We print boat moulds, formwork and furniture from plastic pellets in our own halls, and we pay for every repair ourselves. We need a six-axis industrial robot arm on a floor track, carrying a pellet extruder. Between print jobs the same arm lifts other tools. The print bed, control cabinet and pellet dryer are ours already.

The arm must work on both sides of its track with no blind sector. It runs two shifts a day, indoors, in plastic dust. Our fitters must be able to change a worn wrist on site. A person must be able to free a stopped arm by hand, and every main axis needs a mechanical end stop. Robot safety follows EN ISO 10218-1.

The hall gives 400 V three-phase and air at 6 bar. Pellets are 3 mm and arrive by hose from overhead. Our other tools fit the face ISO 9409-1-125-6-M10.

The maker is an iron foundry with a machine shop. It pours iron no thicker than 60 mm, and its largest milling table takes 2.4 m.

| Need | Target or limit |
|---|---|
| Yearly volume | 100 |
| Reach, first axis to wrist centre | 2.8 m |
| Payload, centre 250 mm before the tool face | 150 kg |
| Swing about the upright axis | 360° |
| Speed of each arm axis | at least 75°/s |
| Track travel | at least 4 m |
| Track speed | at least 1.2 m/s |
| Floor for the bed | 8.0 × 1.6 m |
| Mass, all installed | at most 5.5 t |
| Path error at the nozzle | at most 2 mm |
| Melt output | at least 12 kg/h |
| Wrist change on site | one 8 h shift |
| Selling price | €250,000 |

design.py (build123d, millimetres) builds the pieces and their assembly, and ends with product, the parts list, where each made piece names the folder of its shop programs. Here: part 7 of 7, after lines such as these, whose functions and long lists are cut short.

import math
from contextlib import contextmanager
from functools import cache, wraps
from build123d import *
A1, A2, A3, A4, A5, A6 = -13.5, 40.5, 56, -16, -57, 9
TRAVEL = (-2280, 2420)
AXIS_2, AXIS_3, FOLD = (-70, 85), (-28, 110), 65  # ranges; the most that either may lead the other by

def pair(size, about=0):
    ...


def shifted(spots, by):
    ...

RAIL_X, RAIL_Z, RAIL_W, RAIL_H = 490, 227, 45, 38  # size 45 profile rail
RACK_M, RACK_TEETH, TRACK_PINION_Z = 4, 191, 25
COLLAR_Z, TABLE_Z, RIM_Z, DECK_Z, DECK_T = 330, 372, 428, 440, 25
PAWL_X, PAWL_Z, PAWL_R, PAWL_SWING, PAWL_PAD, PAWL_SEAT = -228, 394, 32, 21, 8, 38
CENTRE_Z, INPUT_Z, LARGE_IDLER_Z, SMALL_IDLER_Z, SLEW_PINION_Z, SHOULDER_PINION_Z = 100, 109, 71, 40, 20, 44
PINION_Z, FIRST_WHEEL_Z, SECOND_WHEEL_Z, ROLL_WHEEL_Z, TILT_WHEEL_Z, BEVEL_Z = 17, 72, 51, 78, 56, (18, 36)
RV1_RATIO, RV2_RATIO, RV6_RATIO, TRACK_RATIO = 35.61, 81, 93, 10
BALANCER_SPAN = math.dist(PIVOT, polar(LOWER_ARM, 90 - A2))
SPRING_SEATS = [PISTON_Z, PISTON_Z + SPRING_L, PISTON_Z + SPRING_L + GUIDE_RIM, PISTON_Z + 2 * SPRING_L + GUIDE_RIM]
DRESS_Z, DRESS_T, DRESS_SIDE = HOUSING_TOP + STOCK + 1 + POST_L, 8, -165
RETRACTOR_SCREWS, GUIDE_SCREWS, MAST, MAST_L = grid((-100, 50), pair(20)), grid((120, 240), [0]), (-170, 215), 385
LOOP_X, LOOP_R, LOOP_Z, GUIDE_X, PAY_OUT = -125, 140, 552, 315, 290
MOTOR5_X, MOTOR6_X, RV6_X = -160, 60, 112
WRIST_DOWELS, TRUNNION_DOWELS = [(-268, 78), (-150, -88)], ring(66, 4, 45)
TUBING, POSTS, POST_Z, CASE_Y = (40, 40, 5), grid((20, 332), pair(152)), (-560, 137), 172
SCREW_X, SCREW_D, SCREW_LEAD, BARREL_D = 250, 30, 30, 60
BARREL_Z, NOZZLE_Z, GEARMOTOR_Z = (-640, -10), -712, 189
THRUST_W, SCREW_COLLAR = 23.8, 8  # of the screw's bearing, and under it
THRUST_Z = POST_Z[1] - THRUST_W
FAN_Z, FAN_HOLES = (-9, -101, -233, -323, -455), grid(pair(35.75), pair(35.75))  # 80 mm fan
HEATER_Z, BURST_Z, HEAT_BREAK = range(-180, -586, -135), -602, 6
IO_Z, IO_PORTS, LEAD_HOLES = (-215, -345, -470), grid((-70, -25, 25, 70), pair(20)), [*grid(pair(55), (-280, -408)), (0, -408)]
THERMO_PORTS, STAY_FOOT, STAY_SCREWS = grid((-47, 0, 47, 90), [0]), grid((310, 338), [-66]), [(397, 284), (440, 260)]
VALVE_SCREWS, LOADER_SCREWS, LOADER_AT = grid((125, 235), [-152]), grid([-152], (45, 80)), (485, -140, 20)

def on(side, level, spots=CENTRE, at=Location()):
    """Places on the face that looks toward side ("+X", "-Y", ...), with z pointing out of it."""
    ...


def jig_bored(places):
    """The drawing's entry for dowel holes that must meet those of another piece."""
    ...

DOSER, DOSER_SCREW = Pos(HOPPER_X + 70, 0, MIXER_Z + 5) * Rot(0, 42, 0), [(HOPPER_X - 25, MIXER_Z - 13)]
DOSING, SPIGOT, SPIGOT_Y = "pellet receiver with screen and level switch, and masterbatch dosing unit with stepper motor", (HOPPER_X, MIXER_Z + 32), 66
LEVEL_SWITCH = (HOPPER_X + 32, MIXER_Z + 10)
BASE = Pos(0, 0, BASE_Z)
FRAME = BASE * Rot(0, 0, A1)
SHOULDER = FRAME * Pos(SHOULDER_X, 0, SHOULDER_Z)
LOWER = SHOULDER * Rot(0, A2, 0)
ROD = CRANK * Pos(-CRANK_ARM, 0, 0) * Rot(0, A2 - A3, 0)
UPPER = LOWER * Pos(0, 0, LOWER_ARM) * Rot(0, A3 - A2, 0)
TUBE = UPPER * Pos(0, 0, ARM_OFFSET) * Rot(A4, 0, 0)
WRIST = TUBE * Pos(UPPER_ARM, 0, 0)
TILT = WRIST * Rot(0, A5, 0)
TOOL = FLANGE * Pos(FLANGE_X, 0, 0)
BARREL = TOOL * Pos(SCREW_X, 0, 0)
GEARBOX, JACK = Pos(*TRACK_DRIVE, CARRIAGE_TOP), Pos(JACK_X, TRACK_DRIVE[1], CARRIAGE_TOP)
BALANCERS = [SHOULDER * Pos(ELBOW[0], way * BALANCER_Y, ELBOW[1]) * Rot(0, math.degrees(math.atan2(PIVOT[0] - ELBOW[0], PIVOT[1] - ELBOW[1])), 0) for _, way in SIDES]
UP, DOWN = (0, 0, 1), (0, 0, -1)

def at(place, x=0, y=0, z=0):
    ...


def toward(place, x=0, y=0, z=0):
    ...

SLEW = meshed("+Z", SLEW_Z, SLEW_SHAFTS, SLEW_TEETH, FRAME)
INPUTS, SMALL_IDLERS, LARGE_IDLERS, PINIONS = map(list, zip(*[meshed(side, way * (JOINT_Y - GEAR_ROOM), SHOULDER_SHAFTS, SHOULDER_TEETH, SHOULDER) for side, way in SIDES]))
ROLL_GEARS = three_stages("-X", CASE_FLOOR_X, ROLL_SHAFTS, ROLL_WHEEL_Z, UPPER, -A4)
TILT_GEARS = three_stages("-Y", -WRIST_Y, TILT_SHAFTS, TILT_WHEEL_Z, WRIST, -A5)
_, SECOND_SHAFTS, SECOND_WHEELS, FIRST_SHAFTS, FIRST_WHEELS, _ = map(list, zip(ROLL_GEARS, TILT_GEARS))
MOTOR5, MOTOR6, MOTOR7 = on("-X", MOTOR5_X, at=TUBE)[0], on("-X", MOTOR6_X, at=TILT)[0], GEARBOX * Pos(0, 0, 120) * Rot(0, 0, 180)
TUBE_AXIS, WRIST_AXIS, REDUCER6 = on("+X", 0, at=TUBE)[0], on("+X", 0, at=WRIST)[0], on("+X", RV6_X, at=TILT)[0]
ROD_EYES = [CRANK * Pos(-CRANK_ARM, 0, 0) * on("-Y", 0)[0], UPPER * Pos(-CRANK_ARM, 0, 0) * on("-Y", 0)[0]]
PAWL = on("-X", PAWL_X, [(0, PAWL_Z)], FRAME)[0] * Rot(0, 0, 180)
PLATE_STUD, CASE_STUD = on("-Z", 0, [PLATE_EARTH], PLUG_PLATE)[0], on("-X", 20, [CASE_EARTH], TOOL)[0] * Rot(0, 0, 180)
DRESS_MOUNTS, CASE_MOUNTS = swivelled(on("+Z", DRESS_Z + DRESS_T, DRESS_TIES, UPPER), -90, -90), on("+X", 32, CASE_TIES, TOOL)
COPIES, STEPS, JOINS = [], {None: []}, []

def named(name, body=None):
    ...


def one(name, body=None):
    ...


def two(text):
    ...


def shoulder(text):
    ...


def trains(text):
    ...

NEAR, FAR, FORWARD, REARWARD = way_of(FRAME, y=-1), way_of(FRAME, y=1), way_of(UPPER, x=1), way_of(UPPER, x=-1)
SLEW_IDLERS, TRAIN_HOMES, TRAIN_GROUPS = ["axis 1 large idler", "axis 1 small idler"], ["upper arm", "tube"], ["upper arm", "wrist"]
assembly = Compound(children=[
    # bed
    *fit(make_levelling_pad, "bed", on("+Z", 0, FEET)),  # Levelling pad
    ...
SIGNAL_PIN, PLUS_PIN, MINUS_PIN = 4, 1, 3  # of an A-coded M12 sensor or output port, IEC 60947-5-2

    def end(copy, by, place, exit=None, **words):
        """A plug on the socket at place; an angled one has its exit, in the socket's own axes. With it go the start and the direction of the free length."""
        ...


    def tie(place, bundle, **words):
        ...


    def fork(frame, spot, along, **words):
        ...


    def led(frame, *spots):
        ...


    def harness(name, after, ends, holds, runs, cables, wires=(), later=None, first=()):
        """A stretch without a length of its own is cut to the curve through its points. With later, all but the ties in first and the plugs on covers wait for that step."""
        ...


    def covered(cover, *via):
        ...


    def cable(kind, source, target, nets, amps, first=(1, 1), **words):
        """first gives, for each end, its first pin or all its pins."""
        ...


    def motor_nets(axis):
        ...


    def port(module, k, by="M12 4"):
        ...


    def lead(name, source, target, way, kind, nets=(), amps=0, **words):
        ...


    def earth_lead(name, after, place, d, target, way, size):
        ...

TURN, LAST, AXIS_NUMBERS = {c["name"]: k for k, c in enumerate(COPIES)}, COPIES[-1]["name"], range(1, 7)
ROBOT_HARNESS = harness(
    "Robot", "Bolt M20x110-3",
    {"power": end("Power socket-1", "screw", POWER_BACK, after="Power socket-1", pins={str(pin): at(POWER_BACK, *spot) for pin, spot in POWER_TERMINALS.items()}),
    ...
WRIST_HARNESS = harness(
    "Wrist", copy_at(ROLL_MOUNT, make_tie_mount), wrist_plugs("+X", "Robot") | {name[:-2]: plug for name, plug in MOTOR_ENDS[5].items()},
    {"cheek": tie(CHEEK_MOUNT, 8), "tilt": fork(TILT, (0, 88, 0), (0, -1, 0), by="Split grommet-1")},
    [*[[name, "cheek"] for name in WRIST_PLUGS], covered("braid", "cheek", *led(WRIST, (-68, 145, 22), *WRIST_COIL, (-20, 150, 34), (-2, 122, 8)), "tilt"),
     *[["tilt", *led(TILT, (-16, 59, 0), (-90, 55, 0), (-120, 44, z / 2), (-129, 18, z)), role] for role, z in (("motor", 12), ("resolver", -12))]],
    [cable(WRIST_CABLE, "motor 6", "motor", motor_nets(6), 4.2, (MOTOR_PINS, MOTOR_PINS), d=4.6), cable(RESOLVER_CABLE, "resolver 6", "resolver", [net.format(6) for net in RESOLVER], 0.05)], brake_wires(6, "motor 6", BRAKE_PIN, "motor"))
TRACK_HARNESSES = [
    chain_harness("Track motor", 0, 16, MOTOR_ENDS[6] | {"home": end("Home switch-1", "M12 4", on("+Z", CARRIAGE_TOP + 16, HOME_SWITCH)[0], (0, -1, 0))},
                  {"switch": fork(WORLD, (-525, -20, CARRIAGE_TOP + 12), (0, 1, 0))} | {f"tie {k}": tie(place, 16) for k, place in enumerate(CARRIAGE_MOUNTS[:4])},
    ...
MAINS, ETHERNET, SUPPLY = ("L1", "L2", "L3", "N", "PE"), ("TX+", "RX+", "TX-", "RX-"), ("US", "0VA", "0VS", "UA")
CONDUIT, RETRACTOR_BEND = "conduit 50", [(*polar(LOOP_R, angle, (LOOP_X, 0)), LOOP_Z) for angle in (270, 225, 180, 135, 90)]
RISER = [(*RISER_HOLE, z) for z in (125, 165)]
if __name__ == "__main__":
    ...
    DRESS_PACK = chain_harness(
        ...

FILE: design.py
        [covered("ties", "moving", *led(BASE, (-165, -830, 90), (-70, -785, 50), (30, -785, 62), (105, -760, 130), (90, -685, 205)), "hood"),
         covered(CONDUIT, "hood", *led(BASE, (-90, -515, 208), (-260, -480, 205), (-370, -540, 110), (-470, -680, 10), (-700, -900, -90), (-980, -860, -90), (-1000, -640, -30), (-760, -560, 30), (-520, -480, 140), (-370, -435, 280)), "table",
                 *led(SHOULDER, (-215, -480, -372), (-118, -560, -290), (-112, -570, -185), (-195, -510, -108)), "cover",
                 *led(SHOULDER, (-432, -479, -64), (-425, -479, 62)), "clip", 1290, *led(SHOULDER, (-110, -510, 55), (30, -580, 80)), *led(LOWER, (-20, -620, 246), (-70, -560, 528), (-165, -440, 783)), "arm"),
         covered("ties", "arm", *led(LOWER, (-150, -410, 1045), (-55, -425, 1000), (20, -415, 1005)), *led(UPPER, (-18, -350, 62), (-95, -305, 132)), "motor",
                 *led(UPPER, (-150, -260, 340), (-115, -160, 440)), "plate", "plate front",
                 *led(UPPER, (190, -135, 405), (280, -140, 345), (390, -150, 350), (455, -150, 430), (430, -143, 522)), "ring"),
         ["plate front", *led(UPPER, (165, -135, 450), (182, -172, 408)), "retractor"],
         covered("conduit 42", "ring", 3480, *led(UPPER, *RETRACTOR_BEND, *[(x, LOOP_R, LOOP_Z) for x in pair(40, GUIDE_X)], (464, 140, 532), (733, 170, 387), (1010, 200, 238), (1253, 220, 86)),
                 *led(TOOL, (-465, 230, -63), (-420, 255, -283), (-300, 300, -392), (-165, 340, -336), (-120, 352, -180)), "tool"),
         covered("ties", "tool", *led(TOOL, (-180, 340, 40), (-90, 280, 80), (-25, 215, -20)), "tool fork"),
         ["tool fork", *led(TOOL, (-75, 185, -290), (-150, 115, -285)), "supply"], ["tool fork", *led(TOOL, (-85, 175, -300), (-165, 80, -290)), "bus in"],
         ["tool fork", *led(TOOL, (-70, 190, -310), (-150, 125, -365)), "heating"], ["tool fork", *led(TOOL, (-70, 180, -340), (-145, 75, -440)), "bus out"],
         ["tool fork", *led(TOOL, (-70, 170, -275), (-150, 60, -285), (-110, -35, -280), (-20, -55, -280), (45, -55, -278), (85, -85, -215)), "case", "case top"],
         ["case top", *led(TOOL, *RISER), "screw drive"], ["case top", *led(TOOL, *RISER, (20, -150, 327), (50, -170, 425), (162, -172, 477)), "cooling"],
         ["case top", *led(TOOL, *RISER, (40, -152, 250), (75, -152, 295), (107, -150, 255)), "valves"]],
        [cable("grey 4x1.5 screened robot cable", "cabinet", "screw drive", motor_nets("E"), 6.5, d=12), cable("grey 3x0.75 robot cable", "cabinet", "cooling", ("L1", "N", "PE"), 0.3, (5, 1), d=9),
         cable("orange 5x1.5 robot cable", "cabinet", "heating", MAINS, 7.8, (8, 1), d=12), cable("grey 4x1.5 robot cable", "cabinet", "supply", SUPPLY, 4, (13, 1), d=11),
         cable("green 4x0.34 screened robot cable", "cabinet", "bus in", [f"A_{net}" for net in ETHERNET], 0.05, (17, 1), d=8),
         cable("green 4x0.34 screened robot cable", "cabinet", "bus out", [f"B_{net}" for net in ETHERNET], 0.05, (21, 1), d=8),
         {"kind": "white PU hose 8x6", "d": 8, "from": "cabinet", "to": "valves"}, {"kind": "blue PU hose 8x6", "d": 8, "from": "cabinet", "to": "retractor"}])

    def loom(name, module, ports, hole, targets, kind, nets, amps, by="M12 4", ties=(), grommet=None, inside=60, **words):
        """Like cables from a control module, through a hole in the back plate, to units in or on the case; a target is (end, points)."""
        holds = {"outside": fork(TOOL, (-70, *hole), (1, 0, 0))} | ({"grommet": fork(TOOL, (26, *hole), (1, 0, 0), by=grommet)} if grommet else {})
        holds |= ({f"tie {k}": tie(place, 12) for k, place in enumerate(ties)} or {"inside": fork(TOOL, (inside, *hole), (1, 0, 0))})
        spots = [shifted(IO_PORTS + THERMO_PORTS, (0, IO_Z[module]))[k] for k in ports]
        return harness(name, "@fan plate", {**{f"port {n}": port(module, k, by) for n, k in enumerate(ports)}, **{f"unit {n}": target for n, (target, _) in enumerate(targets)}}, holds,
                       [*[[f"port {n}", at(TOOL, -135 if module else -92, (y + hole[0]) / 2, (z + hole[1]) / 2), "outside"] for n, (y, z) in enumerate(spots)], ["outside", at(TOOL, 0 if grommet else 40, *hole), *list(holds)[1:]],
                        *[[list(holds)[-1], *led(TOOL, *points), f"unit {n}"] for n, (_, points) in enumerate(targets)]],
                       [cable(kind, f"port {n}", f"unit {n}", [net.format(n + 1) for net in nets], amps, **words) for n in range(len(ports))])

    def bands(y, aside):
        """The leads that the heater bands come with, each out of its own gland."""
        return [(end(f"Heater band-{k + 1}", "lead", on("-X", -68, [(y, z)], BARREL)[0]), [(135, aside, z + max(-40, min(40, (-408 - z) / 2)))]) for k, z in enumerate(HEATER_Z)]

    LINK = ("US", "0VS", "UA", "0VA", *ETHERNET)

    TOOL_HARNESSES = [
        loom("Heaters", 1, (0, 1, 2, 3), LEAD_HOLES[3], bands(9, 35), "3x0.75 silicone cable", ("HEAT{}", "N", "PE"), 3.9, "M12 power 3", grommet="Heater grommet-1", inside=80),
        loom("Thermocouples", 2, (8, 9, 10, 11), LEAD_HOLES[4], bands(-9, -15), "green 2x0.22 screened type K thermocouple cable", ("TC{}+", "TC{}-"), 0.001, "M8 3", inside=85, d=3.2),
        loom("Fans", 2, (0, 2, 4, 6, 7), LEAD_HOLES[1], [(end(f"Fan-{k + 1}", "lead", on("-X", SCREW_X - 40, [(-155, z)], TOOL)[0]), [(120, -135, z - math.copysign(25, z + 408))]) for k, z in enumerate(FAN_Z)],
             "2x0.25 cable", ("FAN{}", "0VA"), 0.1, first=((SIGNAL_PIN, MINUS_PIN), 1)),
        loom("Dosing and valves", 0, (5, 1, 3), LEAD_HOLES[2],
             [(end("Dosing unit-1", "M12 4", on("+Y", 56, [LEVEL_SWITCH], TOOL)[0], (0, 1, 0), keyed="numbered flags"), [(90, 110, 90), (340, 100, 85), (440, 80, 130)]),
              (end("Dosing motor-1", "M12 4", on("+X", 32, [(0, 150)], TOOL * DOSER)[0], (0, -1, 0)), [(90, 100, 100), (340, 85, 95), (480, 50, 130), (590, 5, 250)]),
              (end("Valve terminal-1", "M12 4", on("+X", 258, [(-150, 168)], TOOL)[0], keyed="numbered flags"), [(90, 60, 95), (190, -75, 95), (340, -90, 100), (380, -115, 135), (350, -145, 168)])],
             "4x0.5 cable", ("X{}_1", "X{}_2", "X{}_3", "X{}_4"), 1.5, ties=CASE_MOUNTS[2:]),
        lead("Upper link", port(0, 0, "M12 8"), port(1, 4, "M12 8"), led(TOOL, (-160, -40, -300)), "8x0.34 screened cable", LINK, 1),
        lead("Lower link", port(1, 6, "M12 8"), port(2, 1, "M12 8"), led(TOOL, (-170, 0, -420)), "8x0.34 screened cable", LINK, 1),
        lead("Loader air", end("Valve terminal-1", "fitting", on("+Z", POST_Z[1] + 102, [(171, -148)], TOOL)[0], (1, -0.4, 0.4)),
             end("Pellet loader-1", "fitting", on("-Y", LOADER_AT[1] - 32, [(LOADER_AT[0], 124)], TOOL)[0], (0.2, -1, 0.45)),
             led(TOOL, (250, -180, 250), (315, -200, 180), (315, -210, 50), (305, -220, -80), (370, -225, -160), (470, -225, -150), (515, -225, -60), (500, -208, 45)),
             "white PU hose 8x6", d=8),
        lead("Retractor air", end("Air regulator-1", "fitting", on("+X", 105, [(DRESS_SIDE - 20, 424)], UPPER)[0]), end("Air reservoir-1", "fitting", on("+X", 144, [(DRESS_SIDE - 30, 350)], UPPER)[0]),
             led(UPPER, (183, -190, 452), (275, -195, 429), (296, -200, 352), (233, -200, 322)), "blue PU hose 8x6", d=8),
        lead("Slide air", end("Air reservoir-1", "fitting", on("-X", -80, [(DRESS_SIDE - 30, 350)], UPPER)[0]), end("Retractor guide-1", "fitting", on("-Z", DRESS_Z + DRESS_T + 40, [(-250, -110)], UPPER)[0], (1, 0.6, 0)),
             led(UPPER, (-140, -190, 368), (-165, -175, 420), (-200, -142, 462)), "black PU hose 6x4", d=6),
        earth_lead("Case earth", LAST, CASE_STUD, 4, end("Power module-1", "screw", on("-X", -22, [(-90, IO_Z[1])], TOOL)[0]), led(TOOL, (-5, -118, -398), (-52, -106, -378), (-56, -92, -350)), 1.5)]
    HARNESSES = [ROBOT_HARNESS, WRIST_HARNESS, *TRACK_HARNESSES, DRESS_PACK, *TOOL_HARNESSES]


    def hinge(name, fixed, place, limits=None, axis=UP, pose=0, body=None, **words):
        joint = {"name": name, "type": "hinge", "on": fixed, "moves": body or name, "at": at(place), "axis": toward(place, *axis), **words}
        return joint | {"range": [limit - pose for limit in limits]} if limits else joint

    def slide(name, fixed, place, limits):
        return {"name": name, "type": "slide", "on": fixed, "moves": name, "at": at(place), "axis": toward(place, z=1), "range": list(limits)}

    def couple(follower, driver, ratio, follower_piece, driver_piece, driver_body=None, **words):
        return {"follows": follower, "drive": driver, "ratio": ratio, "between": [one(follower_piece, follower), one(driver_piece, driver_body or driver)], **words}

    def drive(joint, motor, number, rated, peak, speed):
        return {"joint": joint, "by": [f"{motor} stator-{number}", f"{motor} rotor-{number}"], "rated": rated, "peak": peak, "speed": speed, "brake": True}

    def entry(make):
        threads = [{"male": f["male"], "d": f["d"], "pitch": f["pitch"], "from": at(place), "to": at(place, z=-f["depth"])}
                   for f in make.features if f["kind"] in ("thread", "tapped", "coned port") for place in f["places"]]
        return make.entry | {"threads": threads} if threads else make.entry

    def nearest(copy, name, count):
        return sorted((c for c in COPIES if c["make"].name == name and c["body"] == copy["body"]), key=lambda c: (c["middle"] - copy["middle"]).length)[:count]

    def hose(upper, tool):
        return {"d": 48, "finish": "#b9c8d8 plastic",
                "through": [[body, at(frame, *spot), toward(frame, *way)] for body, frame, row in (("upper arm", UPPER, upper), ("flange", TOOL, tool)) for spot, way in row]}

    def overhead_hose(step, *last):
        """From overhead, through the ring on the mast and behind the wrist."""
        upper = [((-1300, 215 + step, -500), (1, 0, 0.1)), ((-955, 215 + step, -408), (1, 0, 0.5)), ((-655 - step / 2, 215 + step, -205), (1, 0, 1.1)), ((-475 - step, 230 + step, 75), (0.35, 0, 1)),
                 ((-380 - step / 2, 225 + step, 455), (0.27, 0, 1)), ((-300, 215 + step, 770), (0.3, 0, 1)), ((MAST[0], MAST[1] + step, DRESS_Z + DRESS_T + MAST_L + 72), (1, 0, 0)), ((110, 230 + step, 790 + step), (1, 0, -0.85))]
        return hose(upper, [((-570 + step, 300, 926), (-0.1, 0, -1)), ((-590 + step, 380, 450), (0.1, 0, -1)), ((-290, 400, 15 + step), (1, 0, 0)), ((130, 270, 195 + step), (1, -0.5, 0.6)), *last])

    def loader_spigot(x, z):
        return (LOADER_AT[0] + x, LOADER_AT[1], LOADER_AT[2] + z), DOWN

    ACROSS, ALONG = (0, 1, 0), (1, 0, 0)
    STROKE = (-58, 216)
    product = {
        "name": "Six-axis parallelogram arm on a floor track, with a pellet extruder",
        "yearly": 100,
        "pieces": {c["make"].name: entry(c["make"]) for c in COPIES if c["name"].endswith("-1")},
        "bodies": {body: [c["name"] for c in COPIES if c["body"] == body] for body in dict.fromkeys(c["body"] for c in COPIES)},
        "joins": [[copy["name"], other["name"], kind] for copy, kind, name, count in JOINS for other in nearest(copy, name, count)],
        "joints": [
            slide("carriage", "bed", on("+Y", 0, [(RAIL_X, RAIL_Z)])[0], TRAVEL) | {"name": "track"},
            hinge("axis 1", "carriage", FRAME * Pos(0, 0, COLLAR_Z), (-180, 180), UP, A1, "frame"),
            hinge("pawl", "frame", PAWL * Pos(0, 0, 13), pair(PAWL_SWING), holds_by="load"),  # it hangs plumb until the base's lug moves it
            # Buffers hold axis 3 within 65 degrees of axis 2, so each reaches the ends of its range only as the other follows.
            hinge("axis 2", "frame", SHOULDER, AXIS_2, ACROSS, A2, "lower arm", after={"axis 3": 7.5 - A3}),
            hinge("axis 3", "frame", SHOULDER, AXIS_3, ACROSS, A3, "crank"),
            hinge("elbow", "lower arm", UPPER, pair(FOLD), ACROSS, A3 - A2, "upper arm"),
            hinge("rod", "crank", ROD, pair(FOLD), ACROSS, A2 - A3),
            slide("retractor", "upper arm", on("+X", LOOP_X, [(0, LOOP_Z)], UPPER)[0], (0, PAY_OUT)) | {"holds_by": ["Retractor guide-1", "Retractor wheel-1"]},  # the conduit draws it out against the air
            hinge("axis 4", "upper arm", TUBE, (-300, 300), ALONG, A4, "tube", after={"retractor": PAY_OUT}),
            hinge("axis 5", "tube", WRIST, (-120, 120), ACROSS, A5, "tilt"),
            hinge("axis 6", "tilt", TILT * Pos(RV6_X, 0, 0), (-300, 300), ALONG, A6, "flange", after={"retractor": PAY_OUT, "axis 5": -A5}),  # the extruder turns all round only on a straight wrist
            hinge("screw", "flange", BARREL * Pos(0, 0, THRUST_Z + THRUST_W / 2)),
            hinge("track pinion", "carriage", GEARBOX), hinge("track rotor", "carriage", MOTOR7),
            *[hinge(f"axis 1 {name}", "frame", place) for name, place in zip(("input", "large idler", "small idler", "rotor"), SLEW)],
            *[hinge(body, "frame", place) for name, places in (("input", INPUTS), ("small idler", SMALL_IDLERS), ("large idler", LARGE_IDLERS), ("rotor", PINIONS)) for body, place in zip(shoulder(name), places)],
            *[hinge(body, home, place) for name, places in (("second shaft", SECOND_SHAFTS), ("first shaft", FIRST_SHAFTS)) for body, home, place in zip(trains(name), TRAIN_HOMES, places)],
            hinge("axis 4 rotor", "upper arm", ROLL_GEARS[5]), hinge("cross shaft", "tube", TILT_GEARS[5]), hinge("axis 5 rotor", "tube", MOTOR5), hinge("axis 6 rotor", "tilt", REDUCER6),
            *[hinge(body, "upper arm", place, axis=ACROSS) for body, place in zip(two("balancer"), BALANCERS)],
            *[slide(body, tube, place, STROKE) for body, tube, place in zip(two("drawbar"), two("balancer"), BALANCERS)],
            *[slide(body, tube, place, [s / 2 for s in STROKE]) for body, tube, place in zip(two("guide"), two("balancer"), BALANCERS)],
        ],
        "stops": [{"joint": "track", "at": end, "between": [beam, stop]} for end, beam, stop in zip(TRAVEL, named("Carriage beam"), named("Buffer 125x190"))]
        + [{"joint": "pawl", "at": end, "between": ["Stop pawl-1", pad]} for end, pad in zip(pair(PAWL_SWING), named("Stop pad"))]
        + [{"joint": joint, "at": end, "between": [link, stop]}
           for (joint, end, link), stop in zip((("axis 2", AXIS_2[0] - A2, "Lower arm-1"), ("axis 2", AXIS_2[1] - A2, "Lower arm-1"), ("axis 3", AXIS_3[0] - A3, "Crank-1")), [*named("Stop buffer")[::2], one("Hard stop buffer")])]
        + [{"joint": "elbow", "at": end - A3 + A2, "between": ["Lower arm-1", one("Buffer 36x35", body)]} for end, body in zip(pair(FOLD), ("upper arm", "crank"))],
        "followers": [{"joint": "pawl", "between": ["Stop pawl-1", "Base-1"], "pushed": True}],
        "loops": [{"between": ["rod", "upper arm"], "at": at(ROD_EYES[1]), "axis": list(FAR)},
                  *[{"between": [body, "frame"], "at": at(place, z=BALANCER_SPAN), "axis": list(FAR)} for body, place in zip(two("drawbar"), BALANCERS)]],
        "couples": [
            couple("track pinion", "track", -360 / (math.pi * RACK_M * TRACK_PINION_Z), "Track pinion", "Rack", "bed") | {"between": ["Track pinion-1", "Rack-2"]},  # it runs on through all three racks
            couple("track rotor", "track pinion", TRACK_RATIO, "Track gearbox input", "Track gearbox output", unit=True),
            couple("axis 1 input", "axis 1", -RV1_RATIO, "Slew reducer centre gear", "Slew reducer output", "carriage", unit=True),
            couple("axis 1 large idler", "axis 1 input", -CENTRE_Z / LARGE_IDLER_Z, "Large idler", "Slew reducer centre gear"),
            couple("axis 1 small idler", "axis 1 large idler", -LARGE_IDLER_Z / SMALL_IDLER_Z, "Small idler", "Large idler"),
            couple("axis 1 rotor", "axis 1 small idler", -SMALL_IDLER_Z / SLEW_PINION_Z, "Slew pinion", "Small idler"),
            *[link for axis, way, body in (("axis 2", -1, "lower arm"), ("axis 3", 1, "crank")) for link in (
                couple(f"{axis} input", axis, way * RV2_RATIO, "Shoulder reducer input", "Shoulder reducer output", body, unit=True),
                couple(f"{axis} small idler", f"{axis} input", -INPUT_Z / SMALL_IDLER_Z, "Small idler", "Input wheel"),
                couple(f"{axis} large idler", f"{axis} small idler", -SMALL_IDLER_Z / LARGE_IDLER_Z, "Large idler", "Small idler"),
                couple(f"{axis} rotor", f"{axis} large idler", -LARGE_IDLER_Z / SHOULDER_PINION_Z, "Shoulder pinion", "Large idler"))],
            *[link for axis, teeth, wheel, body in (("axis 4", ROLL_WHEEL_Z, "Roll wheel", "tube"), ("axis 5", TILT_WHEEL_Z, "Tilt wheel", "tilt")) for link in (
                couple(f"{axis} second shaft", axis, teeth / PINION_Z, "Output pinion", wheel, body),
                couple(f"{axis} first shaft", f"{axis} second shaft", -SECOND_WHEEL_Z / PINION_Z, "Pinion shaft", "Second wheel"))],
            couple("axis 4 rotor", "axis 4 first shaft", -FIRST_WHEEL_Z / PINION_Z, "Roll pinion", "First wheel"),
            couple("cross shaft", "axis 5 first shaft", -FIRST_WHEEL_Z / PINION_Z, "Cross shaft", "First wheel"),
            couple("axis 5 rotor", "cross shaft", -BEVEL_Z[1] / BEVEL_Z[0], "Bevel pinion", "Bevel wheel"),
            couple("axis 6 rotor", "axis 6", RV6_RATIO, "Wrist reducer input", "Wrist reducer output", "flange", unit=True),
            *[couple(guide, drawbar, 0.5, "Spring guide", "Balancer piston") for guide, drawbar in zip(two("guide"), two("drawbar"))],  # no gearing: it floats between equal spring packs
        ],
        "springs": [{"copy": named(spring)[2 - 2 * pack + k], "from": [two(first)[k], at(place, z=SPRING_SEATS[2 * pack])], "to": [two(second)[k], at(place, z=SPRING_SEATS[2 * pack + 1])]}
                    for k, place in enumerate(BALANCERS) for spring in ("Outer spring", "Middle spring", "Inner spring")
                    for pack, (first, second) in enumerate((("drawbar", "guide"), ("guide", "balancer")))],
        # With 150 kg on the flange, and balancers and counterweight counted, weight asks at most 2400 Nm of axis 2, 2750 of axis 3 and 680 of axis 5;
        # with the extruder alone, 2050, 1950 and 430.
        "drives": [
            drive("track", "Main motor", 1, 3000, 11000, 1500), drive("axis 1", "Main motor", 2, 2400, 7800, 100),
            drive("axis 2", "Main motor", 3, 2800, 10500, 90), drive("axis 3", "Main motor", 4, 2800, 10500, 90),
            drive("axis 4", "Roll motor", 1, 850, 2200, 120), drive("axis 5", "Tilt motor", 1, 740, 1500, 120), drive("axis 6", "Wrist motor", 1, 380, 1020, 190),
            {"joint": "screw", "by": ["Extruder gearmotor-1", "Extruder gearmotor output-1"], "rated": 220, "peak": 330, "speed": 720},
        ],
        "tools": [{"on": "Nozzle-1", "at": at(BARREL, z=NOZZLE_Z), "payload_kg": 45}],  # with the extruder's 105 kg, the arm's rated 150
        # Supplies, all from the cabinet, whose two-channel stop chain opens the contactors of every drive and of the heaters.
        # It holds their breakers (heaters 8 A behind a 30 mA RCD, motor fan 2 A, brakes and modules 6 A) and the earth bar for the studs on bed, connector plate and extruder case:
        #   axes 1 to 3 and track: one 400 V drive each, 10 A (36 A peak), on 4x2.5; axis 4: 5 A (13 A peak), on 4x0.75; axes 5 and 6: 4.2 A, on 4x0.5; all screened
        #   brakes: 24 V, 3.8 A, by RELEASE, through the brake release board, which fuses each; its buttons switch transistors on MANUAL, which is live only while the cabinet's
        #   hold-to-run key is turned, and LIFTED tells the cabinet of any coil under voltage; the track's brake, 0.75 A, has its own output
        #   resolvers: measurement board with a 16 MHz crystal oscillator, 24 V, 0.3 A, RS-485 to the cabinet; its cell counts turns while the supply is off; the track's resolver and home switch go straight to its drive
        #   extruder: inverter 400 V, 6.5 A; heaters 3 x 230 V, 7.8 A (orange), switched by the power module; motor fan 230 V, 0.3 A;
        #   24 V, 4 A and the fieldbus ring (green) for the modules: dosing motor, level switch and valves on the control module, thermocouples and case fans on the sensor module; air, 6 bar
        "harnesses": HARNESSES,
        "cables": [overhead_hose(-24, ((350, 190, 285), (1, -0.6, 0.3)), ((SPIGOT[0], SPIGOT_Y, SPIGOT[1]), (0, -1, 0))),  # pellets to the receiver
                   hose([], [((SPIGOT[0], -SPIGOT_Y, SPIGOT[1]), (0, -1, 0)), loader_spigot(0, 195)]),  # their air to the venturi
                   overhead_hose(24, ((315, 0, 369), (0.3, -1, 0)), ((449, -125, 365), (1, -0.3, -0.3)), loader_spigot(80, 62))],  # and back to the dryer
        "order": STEPS[None],
        "tolerances": {"together": [["Turntable", "Deck plate"], ["Roll gear case", "Roll gear lid"], ["Bed beam", "Splice plate"], ["Bed beam", "Home cam"]],
                       "Tilt housing": jig_bored(on("-Y", -82, TRUNNION_DOWELS)), "Tilt wheel": jig_bored(on("-Z", 82, TRUNNION_DOWELS))},
        "show": [
            {"move": {"track": 700, "screw": 720}, "seconds": 1.5, "steady": True},
            {"move": {"axis 1": 35, "axis 2": -35, "axis 3": -40, "axis 5": 40}, "seconds": 1.5},
            {"move": {"track": 2350, "axis 1": -20, "axis 4": 50, "axis 6": -50}, "seconds": 1.5},
            {"move": {"track": 1200, "axis 1": 0, "axis 2": 0, "axis 3": 0, "axis 4": 0, "axis 5": 0, "axis 6": 0}, "seconds": 1.5},
            {"move": {"track": 0, "screw": 1440}, "seconds": 1.5, "steady": True},
        ],
        "spec": {"grams": 4750000, "volts": 400},
        "stands": False,  # the sleepers are anchored to the floor
        "mounted": named("Levelling pad") + named("Sleeper"),
    }
